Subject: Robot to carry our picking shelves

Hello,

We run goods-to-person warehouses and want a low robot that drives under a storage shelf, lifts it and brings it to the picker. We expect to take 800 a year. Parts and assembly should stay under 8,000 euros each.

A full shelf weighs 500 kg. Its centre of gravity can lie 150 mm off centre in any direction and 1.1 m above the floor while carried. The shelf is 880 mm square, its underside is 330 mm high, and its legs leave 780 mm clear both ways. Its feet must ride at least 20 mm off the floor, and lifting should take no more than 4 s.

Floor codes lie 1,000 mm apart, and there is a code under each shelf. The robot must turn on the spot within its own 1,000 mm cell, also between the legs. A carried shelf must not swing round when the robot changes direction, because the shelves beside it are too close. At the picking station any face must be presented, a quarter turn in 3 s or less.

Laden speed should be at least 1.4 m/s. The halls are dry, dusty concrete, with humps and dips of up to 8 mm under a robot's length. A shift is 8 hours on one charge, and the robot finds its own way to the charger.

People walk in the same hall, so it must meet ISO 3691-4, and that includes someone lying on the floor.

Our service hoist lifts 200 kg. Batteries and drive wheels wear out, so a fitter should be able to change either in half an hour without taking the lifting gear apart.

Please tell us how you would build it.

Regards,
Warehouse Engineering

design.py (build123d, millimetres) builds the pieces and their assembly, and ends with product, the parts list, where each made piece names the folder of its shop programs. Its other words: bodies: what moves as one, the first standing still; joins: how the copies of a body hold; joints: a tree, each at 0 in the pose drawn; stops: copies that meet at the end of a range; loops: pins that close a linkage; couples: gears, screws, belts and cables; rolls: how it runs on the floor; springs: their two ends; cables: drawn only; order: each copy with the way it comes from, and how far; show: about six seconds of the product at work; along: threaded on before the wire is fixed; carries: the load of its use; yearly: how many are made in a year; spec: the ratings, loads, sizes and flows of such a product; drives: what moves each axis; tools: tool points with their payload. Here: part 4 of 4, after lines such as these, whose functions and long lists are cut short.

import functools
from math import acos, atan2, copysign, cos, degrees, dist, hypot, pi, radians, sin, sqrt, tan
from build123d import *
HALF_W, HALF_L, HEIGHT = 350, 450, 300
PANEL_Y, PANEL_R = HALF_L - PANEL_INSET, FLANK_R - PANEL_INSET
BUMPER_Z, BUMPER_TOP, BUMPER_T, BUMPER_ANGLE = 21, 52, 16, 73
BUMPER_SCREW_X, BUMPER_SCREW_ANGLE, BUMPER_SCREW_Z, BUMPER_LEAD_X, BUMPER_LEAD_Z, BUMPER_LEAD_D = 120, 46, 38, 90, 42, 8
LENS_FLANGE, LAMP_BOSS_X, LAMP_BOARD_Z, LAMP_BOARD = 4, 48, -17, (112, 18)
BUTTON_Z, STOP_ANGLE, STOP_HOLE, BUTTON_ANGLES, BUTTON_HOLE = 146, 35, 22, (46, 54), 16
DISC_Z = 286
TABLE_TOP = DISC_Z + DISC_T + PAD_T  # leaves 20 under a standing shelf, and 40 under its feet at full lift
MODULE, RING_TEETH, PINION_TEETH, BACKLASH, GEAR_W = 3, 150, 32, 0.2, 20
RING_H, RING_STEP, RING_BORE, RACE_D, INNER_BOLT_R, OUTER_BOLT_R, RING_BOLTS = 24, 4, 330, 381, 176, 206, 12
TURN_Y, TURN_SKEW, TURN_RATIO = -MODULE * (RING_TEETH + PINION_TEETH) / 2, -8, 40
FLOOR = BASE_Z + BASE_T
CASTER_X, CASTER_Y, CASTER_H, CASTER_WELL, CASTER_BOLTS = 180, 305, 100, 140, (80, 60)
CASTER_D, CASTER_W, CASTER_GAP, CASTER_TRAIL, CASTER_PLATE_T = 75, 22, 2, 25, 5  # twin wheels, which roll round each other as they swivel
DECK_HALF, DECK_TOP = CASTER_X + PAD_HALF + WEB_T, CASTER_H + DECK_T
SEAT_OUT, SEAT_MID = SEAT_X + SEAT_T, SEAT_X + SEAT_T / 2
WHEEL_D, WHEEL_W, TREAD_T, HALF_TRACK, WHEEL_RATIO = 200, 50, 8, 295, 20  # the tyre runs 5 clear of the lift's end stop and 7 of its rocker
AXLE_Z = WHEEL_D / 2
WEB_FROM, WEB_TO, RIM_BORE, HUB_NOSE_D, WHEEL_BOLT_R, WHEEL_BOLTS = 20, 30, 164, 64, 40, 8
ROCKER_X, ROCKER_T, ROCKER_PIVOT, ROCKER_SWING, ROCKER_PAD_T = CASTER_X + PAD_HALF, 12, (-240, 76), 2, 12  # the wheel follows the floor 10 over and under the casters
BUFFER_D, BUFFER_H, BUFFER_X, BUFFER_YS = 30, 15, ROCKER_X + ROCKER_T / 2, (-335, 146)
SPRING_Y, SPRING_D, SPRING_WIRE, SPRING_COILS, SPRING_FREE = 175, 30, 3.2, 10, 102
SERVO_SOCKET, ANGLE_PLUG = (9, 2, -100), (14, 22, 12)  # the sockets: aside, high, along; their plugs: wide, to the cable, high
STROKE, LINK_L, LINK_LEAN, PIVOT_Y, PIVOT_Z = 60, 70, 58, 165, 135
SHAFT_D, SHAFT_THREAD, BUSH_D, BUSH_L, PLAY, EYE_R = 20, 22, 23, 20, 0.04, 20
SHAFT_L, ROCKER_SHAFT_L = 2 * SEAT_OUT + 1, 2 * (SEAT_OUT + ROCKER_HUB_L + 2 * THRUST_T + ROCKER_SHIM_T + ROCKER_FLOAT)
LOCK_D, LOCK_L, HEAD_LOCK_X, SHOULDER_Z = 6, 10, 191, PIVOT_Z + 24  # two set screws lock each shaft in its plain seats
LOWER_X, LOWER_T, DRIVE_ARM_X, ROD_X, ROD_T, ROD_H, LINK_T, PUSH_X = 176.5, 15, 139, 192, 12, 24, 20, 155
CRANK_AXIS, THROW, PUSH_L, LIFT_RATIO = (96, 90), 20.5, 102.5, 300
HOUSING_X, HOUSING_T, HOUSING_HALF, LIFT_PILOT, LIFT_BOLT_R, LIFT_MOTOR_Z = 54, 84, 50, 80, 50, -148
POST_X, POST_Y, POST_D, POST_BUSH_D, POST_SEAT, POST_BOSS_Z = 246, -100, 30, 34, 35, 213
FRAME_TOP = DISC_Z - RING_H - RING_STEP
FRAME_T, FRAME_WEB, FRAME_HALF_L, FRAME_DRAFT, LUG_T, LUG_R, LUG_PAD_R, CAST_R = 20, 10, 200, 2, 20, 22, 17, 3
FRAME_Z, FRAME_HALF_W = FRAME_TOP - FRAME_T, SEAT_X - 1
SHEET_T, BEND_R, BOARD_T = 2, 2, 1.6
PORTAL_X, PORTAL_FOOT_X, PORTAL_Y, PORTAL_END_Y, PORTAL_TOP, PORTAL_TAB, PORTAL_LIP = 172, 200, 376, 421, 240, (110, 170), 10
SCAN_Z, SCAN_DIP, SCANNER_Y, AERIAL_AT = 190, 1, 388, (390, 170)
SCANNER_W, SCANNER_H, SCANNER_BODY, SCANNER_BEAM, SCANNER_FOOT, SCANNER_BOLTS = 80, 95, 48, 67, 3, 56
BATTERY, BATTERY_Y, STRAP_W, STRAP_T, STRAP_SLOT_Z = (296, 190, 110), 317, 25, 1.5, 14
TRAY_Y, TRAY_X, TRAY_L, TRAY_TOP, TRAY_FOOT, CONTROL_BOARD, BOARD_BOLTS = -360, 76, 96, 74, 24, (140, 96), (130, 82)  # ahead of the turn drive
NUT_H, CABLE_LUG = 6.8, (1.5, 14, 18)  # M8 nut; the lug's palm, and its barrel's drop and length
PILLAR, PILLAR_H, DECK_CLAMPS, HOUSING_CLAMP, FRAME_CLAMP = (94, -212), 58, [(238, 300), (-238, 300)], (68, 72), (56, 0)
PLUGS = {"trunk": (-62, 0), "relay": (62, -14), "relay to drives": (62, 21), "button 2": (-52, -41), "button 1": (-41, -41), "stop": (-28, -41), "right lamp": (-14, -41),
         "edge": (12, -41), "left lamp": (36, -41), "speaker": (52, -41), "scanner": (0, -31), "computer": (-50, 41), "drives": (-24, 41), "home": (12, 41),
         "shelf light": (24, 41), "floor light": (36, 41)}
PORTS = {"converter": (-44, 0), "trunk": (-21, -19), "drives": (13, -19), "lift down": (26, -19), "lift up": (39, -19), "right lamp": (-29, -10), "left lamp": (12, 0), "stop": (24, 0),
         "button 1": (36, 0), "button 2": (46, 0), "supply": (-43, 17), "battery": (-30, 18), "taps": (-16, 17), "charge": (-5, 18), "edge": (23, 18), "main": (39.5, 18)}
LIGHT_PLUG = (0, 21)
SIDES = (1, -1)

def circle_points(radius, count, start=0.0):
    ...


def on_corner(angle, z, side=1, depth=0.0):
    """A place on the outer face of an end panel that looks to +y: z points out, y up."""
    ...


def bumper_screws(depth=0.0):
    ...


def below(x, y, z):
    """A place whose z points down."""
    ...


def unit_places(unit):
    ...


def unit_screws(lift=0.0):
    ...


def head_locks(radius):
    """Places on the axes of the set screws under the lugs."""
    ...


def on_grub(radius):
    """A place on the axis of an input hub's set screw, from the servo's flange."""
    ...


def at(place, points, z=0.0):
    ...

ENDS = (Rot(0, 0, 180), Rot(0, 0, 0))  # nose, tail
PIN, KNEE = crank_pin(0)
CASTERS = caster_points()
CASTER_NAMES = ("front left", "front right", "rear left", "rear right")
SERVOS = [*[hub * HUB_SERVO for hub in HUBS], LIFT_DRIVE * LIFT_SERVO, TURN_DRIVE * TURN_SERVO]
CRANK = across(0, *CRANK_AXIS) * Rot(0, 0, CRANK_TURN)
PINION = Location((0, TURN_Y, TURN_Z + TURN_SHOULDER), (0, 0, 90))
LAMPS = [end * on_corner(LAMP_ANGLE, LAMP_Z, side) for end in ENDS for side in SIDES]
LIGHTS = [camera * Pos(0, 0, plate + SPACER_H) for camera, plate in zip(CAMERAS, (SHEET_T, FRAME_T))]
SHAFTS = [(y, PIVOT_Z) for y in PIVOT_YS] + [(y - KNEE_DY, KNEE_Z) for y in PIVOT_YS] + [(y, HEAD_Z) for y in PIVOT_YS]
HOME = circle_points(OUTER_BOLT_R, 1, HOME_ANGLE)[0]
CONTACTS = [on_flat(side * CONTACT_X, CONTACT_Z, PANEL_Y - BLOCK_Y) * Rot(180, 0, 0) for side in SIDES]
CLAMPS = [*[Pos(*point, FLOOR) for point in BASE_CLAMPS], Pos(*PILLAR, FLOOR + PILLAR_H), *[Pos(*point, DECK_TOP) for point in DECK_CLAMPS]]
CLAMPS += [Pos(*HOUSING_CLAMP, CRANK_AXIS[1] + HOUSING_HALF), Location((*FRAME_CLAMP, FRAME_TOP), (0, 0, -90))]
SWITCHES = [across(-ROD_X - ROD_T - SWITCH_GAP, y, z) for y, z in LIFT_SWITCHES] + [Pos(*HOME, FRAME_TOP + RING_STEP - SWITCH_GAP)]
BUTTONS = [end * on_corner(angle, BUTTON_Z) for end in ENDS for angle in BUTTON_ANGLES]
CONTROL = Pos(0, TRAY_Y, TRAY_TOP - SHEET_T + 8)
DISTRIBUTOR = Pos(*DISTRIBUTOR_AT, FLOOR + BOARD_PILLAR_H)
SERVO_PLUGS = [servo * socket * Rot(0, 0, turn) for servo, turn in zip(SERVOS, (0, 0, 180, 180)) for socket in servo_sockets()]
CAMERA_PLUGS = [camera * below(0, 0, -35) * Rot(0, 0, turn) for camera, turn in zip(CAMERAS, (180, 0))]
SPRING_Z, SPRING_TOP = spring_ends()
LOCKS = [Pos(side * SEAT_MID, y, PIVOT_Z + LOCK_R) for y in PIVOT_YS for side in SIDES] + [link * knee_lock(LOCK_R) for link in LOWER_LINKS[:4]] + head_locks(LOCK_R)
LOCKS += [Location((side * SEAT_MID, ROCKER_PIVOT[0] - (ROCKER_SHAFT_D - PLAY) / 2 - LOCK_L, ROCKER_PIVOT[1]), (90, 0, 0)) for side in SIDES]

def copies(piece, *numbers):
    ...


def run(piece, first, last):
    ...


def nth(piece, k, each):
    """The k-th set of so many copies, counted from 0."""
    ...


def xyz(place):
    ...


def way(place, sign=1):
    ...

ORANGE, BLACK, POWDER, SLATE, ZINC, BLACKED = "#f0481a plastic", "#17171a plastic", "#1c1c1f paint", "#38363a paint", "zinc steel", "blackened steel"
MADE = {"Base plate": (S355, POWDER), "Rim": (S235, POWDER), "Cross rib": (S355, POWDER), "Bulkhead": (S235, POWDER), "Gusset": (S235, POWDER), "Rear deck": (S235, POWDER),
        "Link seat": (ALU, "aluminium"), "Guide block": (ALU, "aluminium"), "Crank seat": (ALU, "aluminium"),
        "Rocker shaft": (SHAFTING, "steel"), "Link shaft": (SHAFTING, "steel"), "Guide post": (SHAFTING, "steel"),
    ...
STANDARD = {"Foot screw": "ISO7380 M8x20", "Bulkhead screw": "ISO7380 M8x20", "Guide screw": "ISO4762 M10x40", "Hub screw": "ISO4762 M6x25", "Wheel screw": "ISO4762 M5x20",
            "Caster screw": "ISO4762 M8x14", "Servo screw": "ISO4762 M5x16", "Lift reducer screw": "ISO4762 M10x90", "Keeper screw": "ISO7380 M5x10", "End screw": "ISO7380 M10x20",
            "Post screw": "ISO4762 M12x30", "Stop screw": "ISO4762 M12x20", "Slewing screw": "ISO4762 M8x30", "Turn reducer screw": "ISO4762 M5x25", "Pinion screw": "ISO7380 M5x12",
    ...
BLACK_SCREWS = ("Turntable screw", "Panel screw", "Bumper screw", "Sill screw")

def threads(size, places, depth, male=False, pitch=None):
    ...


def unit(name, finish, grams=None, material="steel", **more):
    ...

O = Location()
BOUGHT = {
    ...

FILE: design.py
    "Wake fuse": unit("mini blade fuse 58 V 5 A in its holder", "black plastic", 18, "plastic"),
    "Precharge fuse": unit("mini blade fuse 58 V 2 A in its holder", "black plastic", 18, "plastic"),
    "Charge diode": unit("ideal diode module 80 V 50 A, stud terminals", "aluminium", 90, "aluminium"),
    "Converter": unit("DC converter 48 V to 24 V 150 W", "aluminium", 300, "aluminium"),
    "Safety relay": unit("configurable safety relay 24 V: inputs for two stop loops, OSSD pair, 8k2 edge, the drives' status and speed pairs, feedback, reset and release; "
                         "six test-pulsed outputs", "yellow plastic", 190, "plastic"),
    "Speaker": unit("voice unit with loudspeaker 24 V 3 W", "black plastic", 70, "plastic"),
    "Computer": unit("fanless navigation computer 24 V 15 W, Wi-Fi, Ethernet, CAN", "dark grey paint", 650, "aluminium"),
    "Battery": unit("lithium NMC battery pack 48 V 36 Ah with BMS protection, thermistor, remote on/off input, 40 A charging fuse and isolator", "#24508f paint", 14000),
    "Safety edge": unit("clip-on hollow rubber safety edge 31 x 16, four-wire normally open contact strip, switches within 2 mm, 6 mm overtravel", "black rubber", 270, "rubber"),
    "Edge rail": unit("aluminium clip rail 20 x 4 for a safety edge, bent and drilled to order", "aluminium", 170, "aluminium"),
    "Stop button": unit("emergency stop button 22 mm, 24 V, two break contacts", "#c0202c plastic", 40, "plastic", threads=threads(STOP_HOLE, [O], 16, True, 1)),
    "Stop button nut": unit("panel nut M22 x 1", "black plastic", 3, "plastic", threads=threads(STOP_HOLE, [Pos(0, 0, 6)], 6, False, 1)),
    "Push button": unit("momentary push button 16 mm, 24 V, one make contact", "stainless steel", 18, threads=threads(BUTTON_HOLE, [O], 14, True, 1)),
    "Power button": unit("latching push button 16 mm, push on and push off, 60 V, one make contact", "stainless steel", 18, threads=threads(BUTTON_HOLE, [O], 14, True, 1)),
    "Push button nut": unit("panel nut M16 x 1", "nickel", 3, "brass", threads=threads(BUTTON_HOLE, [Pos(0, 0, 4)], 4, False, 1)),
}

PIECES = {name: {"folder": name.lower().replace(" ", "_"), "material": material, "finish": finish} for name, (material, finish) in MADE.items()}
PIECES |= {name: {"bought": size, **({"finish": BLACKED} if name in BLACK_SCREWS else {})} for name, size in STANDARD.items()} | BOUGHT
PIECES["Lift frame"]["threads"] = threads(8, at(O, circle_points(INNER_BOLT_R, RING_BOLTS), FRAME_TOP), FRAME_T - 2) + threads(8, [Pos(*HOME, FRAME_TOP)], FRAME_T, pitch=1)
PIECES["Lift frame"]["threads"] += threads(4, [Pos(*FRAME_CLAMP, FRAME_TOP)], FRAME_WEB) + threads(LOCK_D, head_locks(LUG_R), LUG_R - SHAFT_D / 2)

X, Y, Z = [1, 0, 0], [0, 1, 0], [0, 0, 1]
LEFT, RIGHT, FRONT, BACK, ABOVE, UNDER = X, [-1, 0, 0], [0, -1, 0], Y, Z, [0, 0, -1]
HANDS, PORTALS = ("left", "right"), ("Nose portal-1", "Portal-1")
PUSH_BUSHES, BUTTON_NAMES = ["Pin bush-1", "Link bush-13"], [*run("Push button", 1, 3), "Power button-1"]
LINK_NAMES = [f"{end} {hand} link" for end in ("rear", "front") for hand in HANDS]


def servo_case(k):
    return [f"Servo {part}-{k + 1}" for part in ("stator", "brake", "encoder")]


def shaft_set(k):
    return [f"Link shaft-{k + 1}", *nth("End washer", k, 2), *nth("End screw", k, 2), *nth("Shaft screw", k, 2)]


def caster(k):
    return [f"Caster plate-{k + 1}", f"Caster fork-{k + 1}", *nth("Caster wheel", k, 2)]


def hinge(name, on, point, axis=X, moves=None, **more):
    return {"name": name, "type": "hinge", "on": on, "moves": moves or name, "at": list(point), "axis": axis, **more}


BODIES = {"chassis": ["Base plate-1"]}
JOINTS = [{"name": "lift", "type": "slide", "on": "chassis", "moves": "lift frame", "at": [POST_X, POST_Y, FRAME_Z], "axis": Z, "range": [0, STROKE]},
          hinge("turntable", "lift frame", (0, 0, DISC_Z), Z)]
LOOPS, COUPLES, STOPS, SPRINGS, ROLLERS = [], [], [], [], []

for k, (side, hand) in enumerate(zip(SIDES, HANDS)):
    n, rocker = k + 1, f"{hand} rocker"
    BODIES[rocker] = [f"Rocker plate-{n}", f"Rocker hub-{n}", f"Caster pad-{n}", f"Spring perch-{n}", *nth("Rocker bush", k, 2), f"Hub reducer-{n}", *nth("Hub screw", k, 4), *servo_case(k),
                      *nth("Servo screw", k, 4), *nth("Angle plug", k, 2), f"Caster plate-{n}", *nth("Caster screw", k, 4)]
    BODIES[f"{hand} wheel"] = [f"Hub output-{n}", f"Wheel rim-{n}", f"Tyre-{n}", *nth("Wheel screw", k, WHEEL_BOLTS)]
    BODIES[f"{hand} rotor"] = [f"Servo rotor-{n}", f"Hub input-{n}", f"Input screw-{n}"]
    BODIES[f"{hand} long rod"] = [f"Long rod-{n}", *nth("Rod bush", k, 2)]
    JOINTS += [hinge(rocker, "chassis", (side * ROCKER_X, *ROCKER_PIVOT), range=[-ROCKER_SWING, ROCKER_SWING], holds_by="load"),  # the floor sets it
               hinge(f"{hand} wheel", rocker, (side * HALF_TRACK, 0, AXLE_Z)), hinge(f"{hand} rotor", rocker, xyz(SERVOS[k]))]
    COUPLES.append({"follows": f"{hand} rotor", "drive": f"{hand} wheel", "ratio": WHEEL_RATIO, "between": [f"Hub input-{n}", f"Hub output-{n}"], "unit": True})
    STOPS += [{"joint": rocker, "at": end * ROCKER_SWING, "between": [f"{piece}-{n}", buffer]} for end, piece, buffer in zip(SIDES, ("Rocker plate", "Spring perch"), nth("Buffer", k, 2))]
    SPRINGS.append({"copy": f"Rocker spring-{n}", "from": [rocker, [side * BUFFER_X, SPRING_Y, SPRING_Z]], "to": ["chassis", [side * BUFFER_X, SPRING_Y, SPRING_TOP]]})

for k, (name, (x, y)) in enumerate(zip(CASTER_NAMES, CASTERS)):
    BODIES[f"{name} swivel"] = [f"Caster fork-{k + 1}"]
    JOINTS.append(hinge(f"{name} swivel", f"{HANDS[k]} rocker" if y < 0 else "chassis", (x, y, CASTER_H - 14), Z))
    for side, twin, wheel in zip(SIDES, "AB", nth("Caster wheel", k, 2)):
        BODIES[f"{name} caster {twin}"] = [wheel]
        JOINTS.append(hinge(f"{name} caster {twin}", f"{name} swivel", (x + side * (CASTER_W + CASTER_GAP) / 2, y + CASTER_TRAIL, CASTER_D / 2)))
        ROLLERS.append([f"{name} caster {twin}", wheel])

BODIES |= {
    "crank": ["Crank-1", "Crank key-1", "Lift output-1", "Crank bearing inner-1", "Crank spacer-1", "Back bearing inner-1", "Circlip-1", "Pin washer-1", "Pin screw-1"],
    "lift rotor": ["Servo rotor-3", "Lift input-1", "Input screw-3"],
    "push rod": ["Push rod-1", *PUSH_BUSHES],
    "rear yoke": ["Torque tube-1", *copies("Lower link", 1, 2, 5), *copies("Link bush", 9, 10), *shaft_set(2)],
    "front yoke": ["Torque tube-2", *copies("Lower link", 3, 4), *copies("Link bush", 11, 12), *shaft_set(3)],
    **{name: [f"Upper link-{k + 1}", *nth("Link bush", k, 2)] for k, name in enumerate(LINK_NAMES)},
    "lift frame": ["Lift frame-1", *shaft_set(4), *shaft_set(5), *run("Guide post", 1, 2), *run("Post screw", 1, 2), *run("Stop washer", 1, 2), *run("Stop screw", 1, 2),
                   *run("Post washer", 1, 2), *run("Cushion", 3, 4), f"Cable clamp-{len(CLAMPS)}", "Frame clamp screw-2", *run("Slewing dowel", 1, 2), *copies("Angle plug", 7, 8, 10), "Lens shade-1",
                   "Slewing inner ring-1", *run("Slewing screw", 1, RING_BOLTS), "Turn reducer-1", *run("Turn reducer screw", 1, 4), *servo_case(3), *nth("Servo screw", 3, 4),
                   "Camera-2", "Light board-2", *nth("Spacer", 1, 4), *run("Shelf camera screw", 1, 4), *nth("Board screw", 1, 4), "Proximity switch-3", "Switch nut-3"],
    "turntable": ["Turntable-1", "Slewing gear ring-1", *run("Turntable screw", 1, RING_BOLTS), "Centre disc-1", "Camera window-1", *run("Centre screw", 1, 4),
                  "Skirt-1", *run("Shelf pad", 1, 4), "Table mat-1", *run("Pad centre", 1, 4), *run("Pad screw", 1, 4)],
    "pinion": ["Pinion-1", "Turn output-1", "Pinion washer-1", "Pinion screw-1"],
    "turn rotor": ["Servo rotor-4", "Turn input-1", "Input screw-4"],
}
JOINTS += [hinge("crank", "chassis", (HOUSING_X + HOUSING_T, *CRANK_AXIS)), hinge("lift rotor", "chassis", xyz(SERVOS[2])),
           hinge("push rod", "crank", (PUSH_X + LINK_T / 2, *PIN)),
           hinge("rear yoke", "chassis", (0, *SHAFTS[0])), hinge("front yoke", "chassis", (0, *SHAFTS[1])),
           hinge("pinion", "lift frame", xyz(PINION), Z), hinge("turn rotor", "lift frame", xyz(SERVOS[3]), way(SERVOS[3]))]
LOOPS.append({"between": ["push rod", "rear yoke"], "at": [PUSH_X + LINK_T / 2, *KNEE], "axis": X})
for k, name in enumerate(LINK_NAMES):
    x = SIDES[k % 2] * SEAT_MID
    JOINTS.append(hinge(name, ("rear yoke", "front yoke")[k // 2], (x, *SHAFTS[2 + k // 2])))
    LOOPS.append({"between": [name, "lift frame"], "at": [x, *SHAFTS[4 + k // 2]], "axis": X})
for side, hand in zip(SIDES, HANDS):
    x = side * (ROD_X + ROD_T / 2)
    JOINTS.append(hinge(f"{hand} long rod", "rear yoke", (x, *SHAFTS[2])))
    LOOPS.append({"between": [f"{hand} long rod", "front yoke"], "at": [x, *SHAFTS[3]], "axis": X})
COUPLES += [{"follows": "lift rotor", "drive": "crank", "ratio": LIFT_RATIO, "between": ["Lift input-1", "Lift output-1"], "unit": True},
            {"follows": "pinion", "drive": "turntable", "ratio": -RING_TEETH / PINION_TEETH, "between": ["Pinion-1", "Slewing gear ring-1"]},
            {"follows": "turn rotor", "drive": "pinion", "ratio": TURN_RATIO, "between": ["Turn input-1", "Turn output-1"], "unit": True}]
# The crank's dead centres lie 1.2 under and 0.6 over the stroke, which the cushions give: an overrun can't jam the lift
STOPS += [{"joint": "lift", "at": 0, "between": ["Lift frame-1", "Cushion-1"]}, {"joint": "lift", "at": STROKE, "between": ["Cushion-3", "Guide block-1"]}]


def joined(how, piece, others):
    return [[other, piece, how] for other in others]


# Welds are MAG fillets, made in jigs
JOINS = joined("weld", "Base plate-1", [*run("Rim", 1, 2), *run("Cross rib", 1, 2), "Bulkhead-1", *run("Gusset", 1, 4)]) + joined("weld", "Rear deck-1", ["Bulkhead-1", *run("Gusset", 1, 4)])
JOINS += joined("weld", "Torque tube-1", copies("Lower link", 1, 2, 5)) + joined("weld", "Torque tube-2", copies("Lower link", 3, 4))
JOINS += joined("weld", "Base plate-1", run("Flank stay", 1, 4)) + joined("weld", "Rim-1", [*run("Nose post", 1, 2), *copies("Flank stay", 2, 3)]) + joined("weld", "Rim-2", copies("Flank stay", 1, 4))
for k in range(2):
    n = k + 1
    JOINS += joined("weld", f"Rocker plate-{n}", [f"Rocker hub-{n}", f"Caster pad-{n}", f"Spring perch-{n}"]) + joined("press", f"Rocker hub-{n}", nth("Rocker bush", k, 2))
    JOINS += joined("press", f"Torque tube-{n}", nth("Link bush", 4 + k, 2)) + joined("press", f"Long rod-{n}", nth("Rod bush", k, 2))
    JOINS += joined("press", PORTALS[k], nth("Clinch nut", k, 4) + nth("Shell standoff", k, 2))  # clinched, as are the board's standoffs
    JOINS += [[f"Guide bush-{n}", f"Guide block-{n}", "press"], [f"Tyre-{n}", f"Wheel rim-{n}", "overmould"]]  # on a blasted and primed rim
    JOINS += [[f"Grommet-{n}", f"Rim-{n}", "press"], [f"Edge protector-{n}", "Bulkhead-1", "clamp"]]
    JOINS += [[f"Cushion-{n}", f"Guide block-{n}", "glue"], [f"Cushion-{n + 2}", f"Stop washer-{n}", "glue"]]
    JOINS += joined("glue", ("Front panel-1", "Rear panel-1")[k], nth("Lamp lens", k, 2))
    JOINS += [[f"Safety edge-{n}", f"Edge rail-{n}", "snap"], [f"Angle plug-{n + 8}", f"Camera-{n}", "press"]]
    JOINS += [[f"Guide post-{n}", "Lift frame-1", "glue"]]  # retaining compound fills the seat's play
for k in range(4):
    JOINS += joined("press", f"Upper link-{k + 1}", nth("Link bush", k, 2)) + joined("press", f"Servo brake-{k + 1}", nth("Angle plug", k, 2))
    JOINS += [[f"Cup sleeve-{k + 1}", f"Screw cup-{k + 1}", "glue"]]
JOINS += joined("press", "Base plate-1", run("Foot dowel", 1, 4)) + joined("press", "Crank tie-1", run("Tie dowel", 1, 4)) + joined("press", "Slewing inner ring-1", run("Slewing dowel", 1, 2))
JOINS += [["Shell collar-1", "Top shell-1", "glue"], ["Felt wiper-1", "Shell collar-1", "glue"], ["Lens shade-1", "Camera-2", "press"], ["Back bearing inner-1", "Crank-1", "press"]]
JOINS += joined("press", "Push rod-1", PUSH_BUSHES) + joined("press", "Board tray-1", run("Board standoff", 1, 6))
JOINS += joined("press", "Scanner hood-1", nth("Clinch nut", 2, 4)) + joined("glue", "Front panel-1", run("Panel sleeve", 1, 4))
JOINS += joined("glue", "Top shell-1", run("Screw cup", 1, 4)) + joined("glue", "Turntable-1", ["Skirt-1", *run("Shelf pad", 1, 4), "Table mat-1"])
JOINS += joined("tie", "Battery strap-1", ["Battery-1", "Battery tray-1"])  # drawn tight by its buckle
JOINS += [["Crank bearing inner-1", "Crank-1", "press"], ["Crank key-1", "Crank-1", "press"], ["Camera window-1", "Centre disc-1", "glue"]]
JOINS += [["Circlip-1", "Crank-1", "snap"]]  # opened with pliers and let into its groove


def put(pieces, direction=None, travel=40):
    pieces = [pieces] if isinstance(pieces, str) else list(pieces)
    return {"put": pieces, "from": direction, "travel": travel} if direction else {"put": pieces}


def along(pieces, *moves):
    return {"put": pieces, "path": list(moves)}


def group(name, *steps):
    return {"group": name, "steps": list(steps)}


def both_sides(pieces, travel=40):
    """Two copies or two halves of a list, from the left and from the right."""
    return [put(pieces[:len(pieces) // 2], LEFT, travel), put(pieces[len(pieces) // 2:], RIGHT, travel)]


def servo_steps(k, *moves):
    back, servo, screws = way(SERVOS[k], -1), [*servo_case(k), f"Servo rotor-{k + 1}"], nth("Servo screw", k, 4)
    steps = [along(servo, *moves), along(screws, [150 * v for v in back], *moves)] if moves else [put(servo, back, 45), put(screws, back, 150)]
    return [*steps, put(f"Input screw-{k + 1}", way(SERVOS[k] * on_grub(0)), 65)]


def rocker_steps(k):
    n, out, inward = k + 1, (LEFT, RIGHT)[k], (RIGHT, LEFT)[k]
    return [group(f"rocker {n}", put(f"Rocker plate-{n}"), put(f"Rocker hub-{n}", inward, 60), put(f"Caster pad-{n}", inward), put(f"Spring perch-{n}", UNDER),
                  put(f"Rocker bush-{2 * n - 1}", inward), put(f"Rocker bush-{2 * n}", out), put(caster(k), UNDER, 60), put(nth("Caster screw", k, 4), UNDER, 110)),
            put(f"Thrust washer-{n}", out, 60), put(f"@rocker {n}", out, 60), put(f"Thrust washer-{n + 2}", out), put(f"Rocker shim-{n}", out)]


def drive_steps(k):
    """A drive goes in from the side, and is plugged from above."""
    n, out = k + 1, (LEFT, RIGHT)[k]
    return [group(f"drive {n}", put([f"Hub reducer-{n}", f"Hub output-{n}", f"Hub input-{n}"]), *servo_steps(k)), put(f"@drive {n}", out, 260), put(nth("Hub screw", k, 4), out, 90),
            put(nth("Angle plug", k, 2), ABOVE)]


def wheel_steps(k):
    """The sill closes the way behind a wheel."""
    n, out = k + 1, (LEFT, RIGHT)[k]
    return [group(f"wheel {n}", put(f"Wheel rim-{n}"), {"put": [f"Tyre-{n}"], "in_place": "poured"}),  # injected round the rim
            put(f"@wheel {n}", out, 90), put(nth("Wheel screw", k, WHEEL_BOLTS), out, 70), put(f"Sill-{n}", ABOVE, 60), put(nth("Sill screw", k, 2), out)]


def panel_steps(k):
    steps = [] if k else [put(run("Panel sleeve", 1, 4), FRONT, 20)]
    for j in (2 * k, 2 * k + 1):
        inward = way(LAMPS[j], -1)
        steps += [put(f"Lamp lens-{j + 1}", inward), put(f"Lamp board-{j + 1}", inward), put(nth("Lamp screw", j, 2), inward, 20)]
    for button, nut, place in ((f"Stop button-{k + 1}", f"Stop button nut-{k + 1}", ENDS[k] * on_corner(STOP_ANGLE, BUTTON_Z)),
                               *[(BUTTON_NAMES[j], f"Push button nut-{j + 1}", BUTTONS[j]) for j in (2 * k, 2 * k + 1)]):
        steps += [put(button, way(place), 55), put(nut, way(place, -1), 50)]
    return group(f"panel {k + 1}", put(("Front panel-1", "Rear panel-1")[k]), *steps)


def end_steps(k):
    return [*both_sides(nth("End washer", k, 2), 20), *both_sides(nth("End screw", k, 2), 25)]


def shaft_step(k):
    return put(f"Link shaft-{k + 1}", LEFT, SHAFT_L + 10)


def bushed(name, piece, bushes, side=LEFT):
    """Bushes are pressed in with a stepped mandrel, which stops on the face."""
    return group(name, put(piece), put(bushes, side))


def yoke(k, *left_links):
    return group(f"yoke {k + 1}", put(f"Torque tube-{k + 1}"), *[put(f"Lower link-{n}", LEFT, 80) for n in left_links], put(f"Lower link-{2 * k + 2}", RIGHT, 80),
                 *both_sides(nth("Link bush", 4 + k, 2)), shaft_step(k))


def portal_group(k, *fittings):
    return group(f"portal {k + 1}", put(PORTALS[k]), put(nth("Clinch nut", k, 4), (BACK, FRONT)[k], 20), put(nth("Shell standoff", k, 2), UNDER), *fittings)


def bumper_steps(k):
    return [put(f"Edge rail-{k + 1}", (FRONT, BACK)[k], 190), *[put(f"Bumper screw-{4 * k + j + 1}", way(ENDS[k] * place), 25) for j, place in enumerate(bumper_screws())],
            put(f"Safety edge-{k + 1}", (FRONT, BACK)[k], 190)]


ORDER = [
    # Chassis
    put("Base plate-1"), put(run("Cross rib", 1, 2), ABOVE), put("Bulkhead-1", ABOVE), put(run("Gusset", 1, 4), ABOVE, 80), put("Rear deck-1", ABOVE),
    put("Rim-1", FRONT, 440), put("Rim-2", BACK, 440), put(run("Nose post", 1, 2), ABOVE), put(run("Flank stay", 1, 4), ABOVE),
    put(run("Foot dowel", 1, 4), ABOVE), put(run("Buffer", 1, 4), ABOVE),
    # Electrics on the base
    put([*run("Servo drive", 1, 2), "Braking resistor-1", *run("Contactor", 1, 2), "Fuse holder-1", "Converter-1", "Safety relay-1", "Speaker-1", "Computer-1"], ABOVE, 220),
    put(["Wake fuse-1", "Precharge fuse-1", "Charge diode-1"], ABOVE, 220),
    put(run("Unit screw", 1, len(unit_screws())), ABOVE, 220),
    put(run("Board pillar", 1, 4), ABOVE, 100), put("Distributor-1", ABOVE, 100), put(run("Board screw", 15, 18), ABOVE, 100),
    put("Pillar-1", ABOVE, 100), put(run("Cable clamp", 1, len(CLAMPS) - 2), ABOVE, 200), put(run("Clamp screw", 1, len(CLAMPS) - 2), ABOVE, 200),
    {"put": run("Edge protector", 1, 2), "in_place": "wound"},  # a strip, pushed onto the edge all round
    put("Grommet-1", BACK, 20), put("Grommet-2", FRONT, 20),
    group("floor camera", put("Camera bracket-1"), put("Camera-1", ABOVE, 50), put(nth("Spacer", 0, 4), UNDER, 50), put(run("Floor camera screw", 1, 4), ABOVE),
          put("Light board-1", UNDER, 50), put(nth("Board screw", 0, 4), UNDER)),
    put("@floor camera", ABOVE, 220), put(run("Bracket screw", 1, 2), ABOVE, 220), put("Angle plug-9", ABOVE),
    group("control", put("Board tray-1"), put(run("Board standoff", 1, 6), UNDER, 20), put("Control board-1", ABOVE), put(run("Board screw", 9, 14), ABOVE)),
    put("@control", ABOVE, 100), put(run("Bracket screw", 3, 4), ABOVE, 110),
    # Lift drive, links, seats and rockers, built on the bench: one piece at a time goes onto a shaft's end or onto dowels
    group("crank", put("Crank-1"), put(["Crank bearing outer-1", "Crank bearing inner-1"], RIGHT, 135), put("Crank spacer-1", RIGHT, 105),
          put(["Back bearing outer-1", "Back bearing inner-1"], RIGHT, 85), put("Circlip-1", RIGHT, 80), put("Crank key-1", way(CRANK * Location(Plane.YZ)), 30)),
    bushed("push rod", "Push rod-1", PUSH_BUSHES, RIGHT),
    group("tie", put("Crank tie-1"), put(run("Tie dowel", 1, 2), RIGHT), put(run("Tie dowel", 3, 4), LEFT)),
    group("lift drive", put("Crank seat-1"), put(["Lift reducer-1", "Lift output-1", "Lift input-1"], RIGHT), put(run("Lift reducer screw", 1, 4), LEFT, 105),
          put(f"Cable clamp-{len(CLAMPS) - 1}", ABOVE), put("Frame clamp screw-1", ABOVE),
          put("@crank", LEFT, 135), put(run("Keeper washer", 1, 2), ABOVE, 60), put(run("Keeper screw", 1, 2), LEFT, 50),
          put("@push rod", LEFT), put("Pin washer-1", LEFT), put("Pin screw-1", LEFT), put("@tie", LEFT, 60)),
    yoke(0, 5, 1), yoke(1, 3), group("front knee", put("@yoke 2"), shaft_step(3), put(nth("Shaft screw", 3, 2), way(LOCKS[6]))),
    *[bushed(f"long rod {k + 1}", f"Long rod-{k + 1}", nth("Rod bush", k, 2)) for k in range(2)],
    group("right seat", put("Link seat-2"), put(run("Proximity switch", 1, 2), LEFT), put(run("Switch nut", 1, 2), RIGHT, 16)),
    group("linkage", put("@lift drive"), put("@yoke 1", BACK, 150), shaft_step(2), put(nth("Shaft screw", 2, 2), way(LOCKS[4])),
          put("@long rod 1", LEFT), put("@front knee", RIGHT), put("@long rod 2", RIGHT), put("Link seat-1", LEFT), put(run("Tie screw", 1, 3), LEFT, 120), put("@right seat", RIGHT),
          *end_steps(0), *end_steps(1), put("Rocker shaft-1", LEFT, ROCKER_SHAFT_L + 10), *rocker_steps(0), *rocker_steps(1), *end_steps(6)),
    put("@linkage", ABOVE, 280), put(run("Foot screw", 1, 14), UNDER), along(run("Bulkhead screw", 1, 4), [0, 50, 0], [0, 0, -110]),
    put(run("Shaft screw", 1, 4), ABOVE), put(nth("Shaft screw", 6, 2), FRONT, 20),
    put(run("Rocker spring", 1, 2), ABOVE), put(run("Spring cap", 1, 2), ABOVE), put(run("Spring rod", 1, 2), ABOVE, 120),
    put(caster(2), UNDER, 110), put(caster(3), UNDER, 110), put(run("Caster screw", 9, 16), UNDER, 110), *drive_steps(0), *drive_steps(1),
    # The lift servo goes in and out by the right wheel's gate: over the rim, under the rocker's arch, through the link seat. Without it, with the lift frame off
    # and the yokes upright, reducer, crank seat and crank slide 38 to the right off the tie and the push rod, and lift out as one; links, seats and rockers stay
    *servo_steps(2, [-45, 0, 0], [0, 0, 3], [-260, 0, 0]), along(nth("Angle plug", 2, 2), [0, 0, 7], [60, 0, 0], [0, -40, 0], [0, 0, 120]),
    # Lift frame with its guides, turn drive and camera
    *[group(f"guide {n}", put(f"Guide block-{n}"), put(f"Guide bush-{n}", ABOVE, 50), put(f"Guide shim-{n}", inward)) for n, inward in ((1, RIGHT), (2, LEFT))],

    group("lift frame", put("Lift frame-1"), shaft_step(4), shaft_step(5), put(run("Shaft screw", 9, 12), UNDER),
          put(run("Guide post", 1, 2), UNDER), put(run("Post washer", 1, 2), ABOVE), put(run("Post screw", 1, 2), ABOVE),
          put(run("Cushion", 1, 2), UNDER, 120), put("@guide 1", UNDER, 120), put("@guide 2", UNDER, 120), put(run("Cushion", 3, 4), UNDER),
          put(run("Stop washer", 1, 2), UNDER), put(run("Stop screw", 1, 2), UNDER),
          group("turn drive", put(["Turn reducer-1", "Turn output-1", "Turn input-1"]), *servo_steps(3), put(nth("Angle plug", 3, 2), way(SERVO_PLUGS[6]))),
          put("@turn drive", UNDER, 60), put(run("Turn reducer screw", 1, 4), ABOVE),
          put("Camera-2", UNDER, 60), put(nth("Spacer", 1, 4), ABOVE), put(run("Shelf camera screw", 1, 4), UNDER, 60), put("Light board-2", ABOVE), put(nth("Board screw", 1, 4), ABOVE),
          put("Lens shade-1", ABOVE), put("Angle plug-10", UNDER),
          put("Proximity switch-3", ABOVE), put("Switch nut-3", UNDER), put(f"Cable clamp-{len(CLAMPS)}", ABOVE), put("Frame clamp screw-2", ABOVE)),
    put("@lift frame", ABOVE, 200), *both_sides(run("Guide screw", 1, 8), 50),
    *[step for k in range(4) for step in (bushed(f"link {k + 1}", f"Upper link-{k + 1}", nth("Link bush", k, 2)), put(f"@link {k + 1}", (LEFT, RIGHT)[k % 2], 25))],
    *[step for k in range(2, 6) for step in end_steps(k)],
    # The ring's dowels, in a hole and a slot of the frame, and the reducer's pilot fix the gears' centre distance
    group("slewing ring", put(["Slewing inner ring-1", "Slewing gear ring-1"]), put(run("Slewing dowel", 1, 2), UNDER)),
    put("@slewing ring", ABOVE), put(run("Slewing screw", 1, RING_BOLTS), ABOVE),
    put("Pinion-1", ABOVE, 50), put("Pinion washer-1", ABOVE), put("Pinion screw-1", ABOVE),
    *wheel_steps(0), *wheel_steps(1),
    # Contacts, the tail's portal and the panels
    group("contacts", put("Contact block-1"), put(run("Charging contact", 1, 2), BACK, 50), put(run("Contact nut", 1, 2), FRONT, 25),
          put(run("Cable lug", 1, 2), FRONT, 25), put(run("Contact nut", 3, 4), FRONT, 25)),
    put("@contacts", ABOVE, 100), put(run("Block screw", 1, 2), UNDER),
    along(["Battery tray-1"], [0, 0, 20], [0, 40, 0], [0, 0, 200]), put(run("Tray screw", 1, 4), ABOVE, 200),
    portal_group(1), put("@portal 2", ABOVE, 230), put(run("Portal screw", 1, 4), ABOVE, 230),
    panel_steps(0), put("@panel 1", FRONT, 200), *bumper_steps(0),
    panel_steps(1), put("@panel 2", BACK, 200), *bumper_steps(1),
    # Turntable
    group("table", put("Turntable-1"), put("Skirt-1", UNDER), put(run("Pad centre", 1, 4), ABOVE), put(run("Pad screw", 1, 4), ABOVE), put(run("Shelf pad", 1, 4), ABOVE),
          put("Table mat-1", ABOVE)),
    put("@table", ABOVE, 100), put(run("Turntable screw", 1, RING_BOLTS), ABOVE), put("Centre disc-1", ABOVE), put("Camera window-1", ABOVE), put(run("Centre screw", 1, 4), ABOVE),
    # The control board's leads are plugged from above; then its cover and the scanner close the nose. Both come off again with only the shell lifted
    along(["Board cover-1"], [0, 0, 6], [0, -30, 0], [0, 0, 280]), put(run("Cover screw", 1, 2), ABOVE, 280),
    group("scanner", put("Scanner hood-1"), put(nth("Clinch nut", 2, 4), UNDER, 20), put("Laser scanner-1", FRONT, 90), put(run("Scanner screw", 1, 4), UNDER)),
    portal_group(0, put("@scanner", UNDER, 140), put(run("Hood screw", 1, 4), ABOVE), put("Aerial-1", LEFT), put("Aerial nut-1", RIGHT, 20)),
    along(["@portal 1"], [0, 2, 0], [0, 0, 200]), put(run("Panel screw", 1, 4), FRONT),
    # The shell over it all, and the battery through its hatch
    group("shell", put("Top shell-1"), put(run("Screw cup", 1, 4), UNDER), put(run("Cup sleeve", 1, 4), UNDER), put("Shell collar-1", ABOVE), put("Felt wiper-1", ABOVE)),
    put("@shell", ABOVE, 260), put(run("Shell screw", 1, 4), ABOVE),
    put("Battery-1", BACK, 240), {"put": ["Battery strap-1"], "in_place": "threaded"},  # it lies threaded in the tray beforehand, and is buckled now
    put("Hatch-1", BACK), put(run("Hatch screw", 1, 4), BACK),
]


def cable(diameter, finish, *route):
    """A cable laid along corners, each rounded to a little over three diameters; a name in the route is the body that carries the corners after it."""
    body, bodies, corners = "chassis", [], []
    for item in route:
        if isinstance(item, str):
            body = item
        else:
            bodies.append(body)
            corners.append(Vector(item))
    ways = [(b - a).normalized() for a, b in zip(corners, corners[1:])]
    through = [(bodies[0], corners[0], ways[0])]
    for body, corner, before, after in zip(bodies[1:], corners[1:], ways, ways[1:]):
        reach = 3.1 * diameter * tan(radians(before.get_angle(after)) / 2)
        through += [(body, corner - before * reach, before), (body, corner + after * reach, after)]
    through.append((bodies[-1], corners[-1], ways[-1]))
    return {"d": diameter, "finish": finish, "through": [[body, [round(v, 1) for v in point], [round(v, 3) for v in direction]] for body, point, direction in through]}


def lead(place, length):
    """The first two corners of a cable that leaves along z of this place."""
    return xyz(place), xyz(place * Pos(0, 0, length))


def from_plug(place, length):
    return lead(place * Location((0, ANGLE_PLUG[1], ANGLE_PLUG[2] / 2), (-90, 0, 0)), length)


def back_of(place, depth, length=16):
    return lead(place * below(0, 0, -depth), length)


def down_to(x, y, z, height):
    return (x, y, height), (x, y, z)


def plug(name, height):
    return down_to(PLUGS[name][0], TRAY_Y + PLUGS[name][1], xyz(CONTROL)[2] + BOARD_T, height)


def port(name, height, aside=0):
    return down_to(*xyz(DISTRIBUTOR * Pos(PORTS[name][0] + aside, PORTS[name][1], BOARD_T)), height)


def over_crank(x):
    """Up behind the rear yoke, forward through the clamp on the crank seat, and down to the base plate."""
    return (x, 196, 64), (x, 196, 162), (x, 150, 162), (x, 120, 152), (x, 22, 152), (x, 22, 42)


def under_shelf(name, x, y, z):
    """From over a front caster's pad, in under the scanner's shelf to the control board's front row."""
    return (x, y, 128), (copysign(96, x), y, z), *plug(name, z)


def tap_terminal(k, end, height):
    return down_to(*xyz(unit_places("tap fuse")[k] * Pos(end * 14, 0, 22)), height)


def drive_socket(x, y, height):
    return down_to(x, y, FLOOR + 44, height)


def battery_plug(x, height):
    return down_to(x, BATTERY_Y + BATTERY[1] / 2 + 12, DECK_TOP + SHEET_T + 24, height)[::-1]


def lug(k, length):
    return lead(CONTACTS[k] * Pos(0, CABLE_LUG[1], NUT_H + CABLE_LUG[2]), length)


def over_deck(x, z, y, height):
    """Forward through a clamp on the deck, then inward before the battery."""
    return (x, 334, z), (x, 270, z), (copysign(176, x), y + 8, height), (copysign(140, x), y, height)


RED, LEAD, POWER, SIGNAL, DATA = "red rubber", "black rubber", "orange rubber", "grey rubber", "green rubber"
LAMP_BACK = BOARD_T - LAMP_BOARD_Z

# Supply rails, and what hangs on them
#   48 V battery, 60 A fuse, 10 mm2: main contactor, then both twin drives (4 servos, 10 A each, 30 A peak) and the braking resistor
#   48 V before the contactor, 5 A fuse, 1.5 mm2: the converter, so that the logic stays on after a stop, and the precharge thermistor
#   48 V precharge, 0.55 A at most: from the thermistor by 1 mm2 to a 2 A fuse beside the main contactor's load stud
#   48 V charging, 30 A: contacts, charge contactor, ideal diode, the battery's charging socket. The diode lets nothing flow back, so the contacts carry
#     only the dock's own voltage; that is sensed ahead of the diode and closes the contactor, and once the dock is gone it falls and the contactor opens
#   48 V from the contacts, 5 A fuse beside the charge contactor's stud, 1 mm2: through a diode to the converter, so that the dock or a hand pack wakes a flat robot
#   24 V converter, 6 A: distributor; from there the drives' logic and the four brakes (1.6 A), and by the trunk the control board (3 A fuse)
#   24 V on the control board, 1.5 A: computer (with cameras), scanner, lamps, lights, voice unit, switches, relay
#   3.3 V on the control board, 0.3 A: microcontroller, gyro and CAN
#   Left drive: left wheel and turntable. Right drive: right wheel and lift. Each servo has a power and brake cable and an encoder cable
#   A link between the drives carries CAN, the stop signals and 24 V on to the left one
#   Button 1 at each end springs back and resets the stop. Button 2 at the tail is the latching power button, which holds the battery's remote input
#   Button 2 at the nose springs back; while it is held, with torque off after a stop, the safety relay lifts the wheels' brakes for pushing
# Stop circuit, to ISO 3691-4
#   The safety relay reads the scanner's two outputs, both stop buttons in two loops, and both edges in one 8k2 loop
#   A trip drops two channels, RUN_A and RUN_B; either starts the drives' safe stop at 0.9 m/s2, into the resistor: 1.55 m from 1.57 m/s, with 0.115 s of reaction
#   The drives' safety modules watch each wheel's ramp and report on RAMP_A and RAMP_B; the relay also sees their speed pair, FIELD_A and FIELD_B, step down.
#     0.1 m/s over the ramp, at standstill, or after 2 s, it drops both torque-off channels and the contactor, whose mirror contact must answer before a reset
#   Torque off closes the brakes, 600 N at the tyres. A drive that doesn't ramp is so braked after 0.29 s: 1.83 m in all with 500 kg, 2.03 m with 600
#   The speed pair picks the scanner's field, 2.2 m at full speed
#   The robot turns on the spot, and reverses only onto its dock, at a safely limited 0.03 m/s. The edge switches within 2 mm, the reaction takes 3.5 and the ramp 0.5:
#     6 of the edge's 8 mm, at whose end it still stands 3 before the hatch
#   Laden, the robot speeds up at no more than 0.5 m/s2, and no stop is steeper than 0.9; the rear casters stay down to 1.2 m/s2 with 500 kg set 150 forward and 1100 high
CABLES = [
    # Battery, fuses, contactor, drives
    cable(7, RED, *battery_plug(129, 60), (135, 397, 60)),
    cable(7, RED, (85, 387, 60), (80, 360, 64), (31, 346, 79), (31, 310, 79)),
    cable(7, RED, (59, 300, 79), (59, 272, 79), (64, 245, 64), *over_crank(64), (110, 4, 42), (189, 20, 42), (189, -42, 42), (189, -42, 100), *drive_socket(151, -70, 100)),
    cable(7, LEAD, *battery_plug(114, 78), (92, 372, 78), (92, 275, 70), (72, 248, 64), *over_crank(72), (197, 24, 42), (197, -48, 42), (197, -48, 112), *drive_socket(163, -75, 112)),
    cable(9, POWER, *drive_socket(67, -72, 104)[::-1], *drive_socket(-67, -72, 104)),
    cable(5, POWER, *drive_socket(157, -112, 100)[::-1], *down_to(157, -151, 54, 100)),
    cable(4, RED, (110, 392, 60), (110, 392, 87), (60, 368, 92), (5, 348, 92), (5, 268, 92), (-47, 246, 76), *port("supply", 76, 2)),
    cable(4, LEAD, *battery_plug(98, 94), (-1, 356, 94), (-1, 273, 92), (-52, 251, 76), *port("supply", 76, -2)),
    cable(6, RED, (-90, 194, 68), (-90, 194, 92), *port("converter", 92)),
    # Charging
    cable(7, RED, *lug(0, 25), (-31, 346, 79), (-31, 310, 79)),
    cable(7, RED, (-85, 387, 59), (-84, 366, 60), (-59, 335, 79), (-59, 310, 79)),
    cable(7, RED, *battery_plug(-129, 60), (-135, 397, 60)),
    cable(7, LEAD, *battery_plug(-100, 82), (-100, 368, 82), *lug(1, 24)[::-1]),
    # The two fused taps
    cable(4, RED, (-31, 305, 84), (-31, 305, 97), *tap_terminal(0, 1, 97)),
    cable(3, RED, *tap_terminal(0, -1, 68)[::-1], (-70, 256, 52), (-26, 246, 54), *port("taps", 58, -4)),
    cable(4, RED, (59, 305, 84), (59, 305, 97), *tap_terminal(1, 1, 97)),
    cable(3, RED, *tap_terminal(1, -1, 90)[::-1], (46, 270, 90), (26, 244, 77), (22, 218, 77), *port("taps", 77, 4)),
    # Servos
    cable(8, POWER, "left rocker", *from_plug(SERVO_PLUGS[0], 42), "chassis", (70, -60, 150), *drive_socket(127, -72, 150)),
    cable(6, DATA, "left rocker", *from_plug(SERVO_PLUGS[1], 26), "chassis", *drive_socket(97, -72, 130)),
    cable(8, POWER, "right rocker", *from_plug(SERVO_PLUGS[2], 28), "chassis", (-84, -62, 138), *drive_socket(-157, -72, 138)),
    cable(6, DATA, "right rocker", *from_plug(SERVO_PLUGS[3], 42), "chassis", (-70, -50, 124), *drive_socket(-127, -72, 120)),
    cable(8, POWER, *from_plug(SERVO_PLUGS[4], 60), (-112, 40, 168), *drive_socket(-97, -72, 168)),
    cable(6, DATA, *from_plug(SERVO_PLUGS[5], 30), (-142, 35, 168), *drive_socket(-97, -112, 160)),
    cable(8, POWER, "lift frame", *from_plug(SERVO_PLUGS[6], 29), (100, -326, 70), "chassis", (98, -255, 101), (98, -180, 101), *drive_socket(97, -112, 103)),
    cable(6, DATA, "lift frame", *from_plug(SERVO_PLUGS[7], 42), (88, -324, 70), "chassis", (89.5, -255, 101), (89.5, -180, 101), *drive_socket(67, -112, 101)),
    cable(5, SIGNAL, *drive_socket(127, -112, 136)[::-1], (-85, -120, 136), *drive_socket(-127, -112, 136)),
    # Trunk and the drives' 24 V along the right side
    cable(8, SIGNAL, *port("trunk", 104)[::-1], (-197, 203, 100), (-197, 203, 42), (-197, -216, 42), (-192, -218, 104), (-62, -242, 109), *plug("trunk", 109)),
    cable(5, RED, *port("drives", 108)[::-1], (-100, 212, 112), (-189, 214, 104), (-189, 214, 42), (-189, -45, 42), (-189, -45, 100), (-189, -112, 100), *drive_socket(-157, -112, 100)),
    # The tail's wiring
    cable(4, SIGNAL, *battery_plug(83, 87), (-8, 362, 84), (-8, 275, 84), (-36, 250, 68), *port("battery", 68)),
    cable(4, SIGNAL, *port("main", 68)[::-1], (33.5, 250, 68), (36, 280.6, 56)),
    cable(3, SIGNAL, *port("charge", 64)[::-1], (-28, 242, 62), (-45, 279, 56)),
    cable(4, SIGNAL, *port("edge", 64)[::-1], (19, 245, 64), (0, 275, 42), (0, 378, 42), (62, 414, 42), (BUMPER_LEAD_X, 418, BUMPER_LEAD_Z), (BUMPER_LEAD_X, PANEL_Y, BUMPER_LEAD_Z)),
    cable(3, SIGNAL, *back_of(SWITCHES[0], 32, 11), (-244, 66, 192), (-242, 200, 168), (20, 200, 166), (20, 188, 110), *port("lift down", 80)),
    cable(3, SIGNAL, *back_of(SWITCHES[1], 32, 11), (-248.5, 197, 180), (35, 197, 180), (35, 188, 110), *port("lift up", 80)),
    cable(4, SIGNAL, *back_of(LAMPS[3], LAMP_BACK), *over_deck(-238, 119, 212, 134), *port("right lamp", 134)),
    cable(4, SIGNAL, *back_of(LAMPS[2], LAMP_BACK), *over_deck(234, 125, 212, 134), (50, 212, 134), *port("left lamp", 134)),
    cable(4, SIGNAL, *back_of(on_corner(STOP_ANGLE, BUTTON_Z), 46), *over_deck(234, 119, 212, 124), (50, 212, 124), *port("stop", 112)),
    cable(3, SIGNAL, *back_of(BUTTONS[2], 28), *over_deck(240, 124, 205, 128), (56, 205, 128), *port("button 1", 112)),
    cable(3, SIGNAL, *back_of(BUTTONS[3], 28), *over_deck(244, 118, 204, 118), (58, 204, 118), *port("button 2", 106)),
    # The nose's wiring; the scanner's and the aerial's leads have slack for lifting the portal out
    cable(4, SIGNAL, *back_of(LAMPS[0], LAMP_BACK), (-190, -392, 138), (-160, -388, 130), *under_shelf("right lamp", -116, -404, 111)),
    cable(4, SIGNAL, *back_of(LAMPS[1], LAMP_BACK), (225, -376, 136), *under_shelf("left lamp", 116, -398, 106)),
    cable(4, SIGNAL, *back_of(ENDS[0] * on_corner(STOP_ANGLE, BUTTON_Z), 46), *under_shelf("stop", -116, -397, 106)),
    cable(3, SIGNAL, *back_of(BUTTONS[0], 28), (-190, -356, 132), *under_shelf("button 1", -116, -391, 101)),
    cable(3, SIGNAL, *back_of(BUTTONS[1], 28), (-190, -346, 130), *under_shelf("button 2", -116, -386, 97)),
    cable(4, SIGNAL, (-BUMPER_LEAD_X, -PANEL_Y, BUMPER_LEAD_Z), (-BUMPER_LEAD_X, -414, BUMPER_LEAD_Z), (-BUMPER_LEAD_X, -414, 99), (-10, -414, 99), *plug("edge", 99)),
    cable(6, SIGNAL, *plug("relay", 110)[::-1], (68, -285, 110), (62, -232, 121), (-20, -206, 136), *down_to(-65, -204, 110, 136)),
    cable(6, SIGNAL, *plug("relay to drives", 103)[::-1], (54, -285, 105), (46, -220, 116), (-20, -196, 134), *down_to(-65, -195, 110, 134)),
    cable(4, SIGNAL, (302, -232, 56), (302, -232, 140), (280, -310, 140), (215, -356, 130), *under_shelf("speaker", 116, -390, 100)),
    cable(6, SIGNAL, *drive_socket(-67, -112, 102)[::-1], (-30, -170, 102), *plug("drives", 104)),
    cable(5, SIGNAL, (-52, -266, 49), (-52, -219, 49), (-50, -219, 104), *plug("computer", 104)),
    cable(5, SIGNAL, (SCANNER_W / 2, -416, 158), (140, -420, 158), (140, -423, 107), (0, -424, 107), *plug("scanner", 107)),
    cable(5, DATA, (-SCANNER_W / 2, -416, 158), (-140, -420, 158), (-140, -422, 107), (-52, -422, 107), (-52, -422, 49), (-52, -374, 49)),
    cable(3, LEAD, (PORTAL_X - 9, -AERIAL_AT[0], AERIAL_AT[1]), (60, -AERIAL_AT[0], AERIAL_AT[1]), (60, -408, 140), (126, -414, 140), (126, -414, 100), (52, -415, 100),
          (52, -415, 49), (52, -374, 49)),
    # Cameras, their lights and the home switch, through one clamp on the base plate
    cable(5, DATA, *from_plug(CAMERA_PLUGS[0], 23), (0.5, -45, 40), (0.5, -205, 40), (32, -240, 49), (32, -266, 49)),
    cable(5, DATA, "lift frame", *from_plug(CAMERA_PLUGS[1], 20), (0, -42, 146), "chassis", (-5.5, -100, 176), (-5.5, -100, 40), (-5.5, -205, 40), (-32, -240, 49), (-32, -266, 49)),
    cable(3, SIGNAL, *lead(LIGHTS[0] * Pos(*LIGHT_PLUG, BOARD_T), 24), (6, -60, 40), (6, -185, 40), (20, -215, 40), (20, -215, 104), *plug("floor light", 104)),
    cable(3, SIGNAL, "lift frame", *lead(LIGHTS[1] * Pos(*LIGHT_PLUG, BOARD_T), 10), (36, 0, 281.6), (52, 0, 270), (92, 0, 270), (92, -52, 270), (92, -52, 222), (30, -10, 195),
          "chassis", (5, -124, 195), (5, -124, 46), (5, -206, 46), (5, -206, 104), *plug("shelf light", 104)),
    cable(3, SIGNAL, "lift frame", *back_of(SWITCHES[2], 32, 12), (-30, -10, 216), "chassis", (-4, -126, 205), (-4, -126, 46), (-4, -206, 46), (-4, -206, 104), *plug("home", 104)),
]

product = {
    "name": "Shelf-lifting warehouse robot, 500 kg",
    "yearly": 800,
    "pieces": PIECES, "bodies": BODIES, "joins": JOINS, "joints": JOINTS, "loops": LOOPS, "couples": COUPLES, "stops": STOPS, "springs": SPRINGS,
    "rolls": {"along": FRONT, "wheels": [["left wheel", "Tyre-1"], ["right wheel", "Tyre-2"], *ROLLERS]},
    "drives": [{"joint": "left wheel", "by": ["Servo stator-1", "Servo rotor-1"], "rated": 24, "peak": 70, "speed": 900, "brake": True},
               {"joint": "right wheel", "by": ["Servo stator-2", "Servo rotor-2"], "rated": 24, "peak": 70, "speed": 900, "brake": True},
               {"joint": "lift", "by": ["Servo stator-3", "Servo rotor-3"], "rated": 6300, "peak": 10000, "speed": 21, "brake": True},  # at mid-stroke, its weakest, after friction; mean speed
               {"joint": "turntable", "by": ["Servo stator-4", "Servo rotor-4"], "rated": 190, "peak": 300, "speed": 90, "brake": True}],
    "tools": [{"on": "Turntable-1", "at": [0, 0, TABLE_TOP], "payload_kg": 500}],
    "carries": [{"on": [*run("Shelf pad", 1, 4), "Table mat-1"], "newtons": 5900}],
    "order": ORDER, "cables": CABLES,
    "show": [{"move": {"roll": 500}, "seconds": 1.2}, {"move": {"lift": STROKE}, "seconds": 1.5}, {"light": True, "move": {"turntable": 180}, "seconds": 1.8},
             {"move": {"roll": 0}, "seconds": 1.2}, {"move": {"lift": 0}, "seconds": 1.2}],
    "spec": {"size": [2 * HALF_W, 2 * (PANEL_Y + BUMPER_T), TABLE_TOP], "grams": 170000, "volts": 48, "run_hours": 8},
}
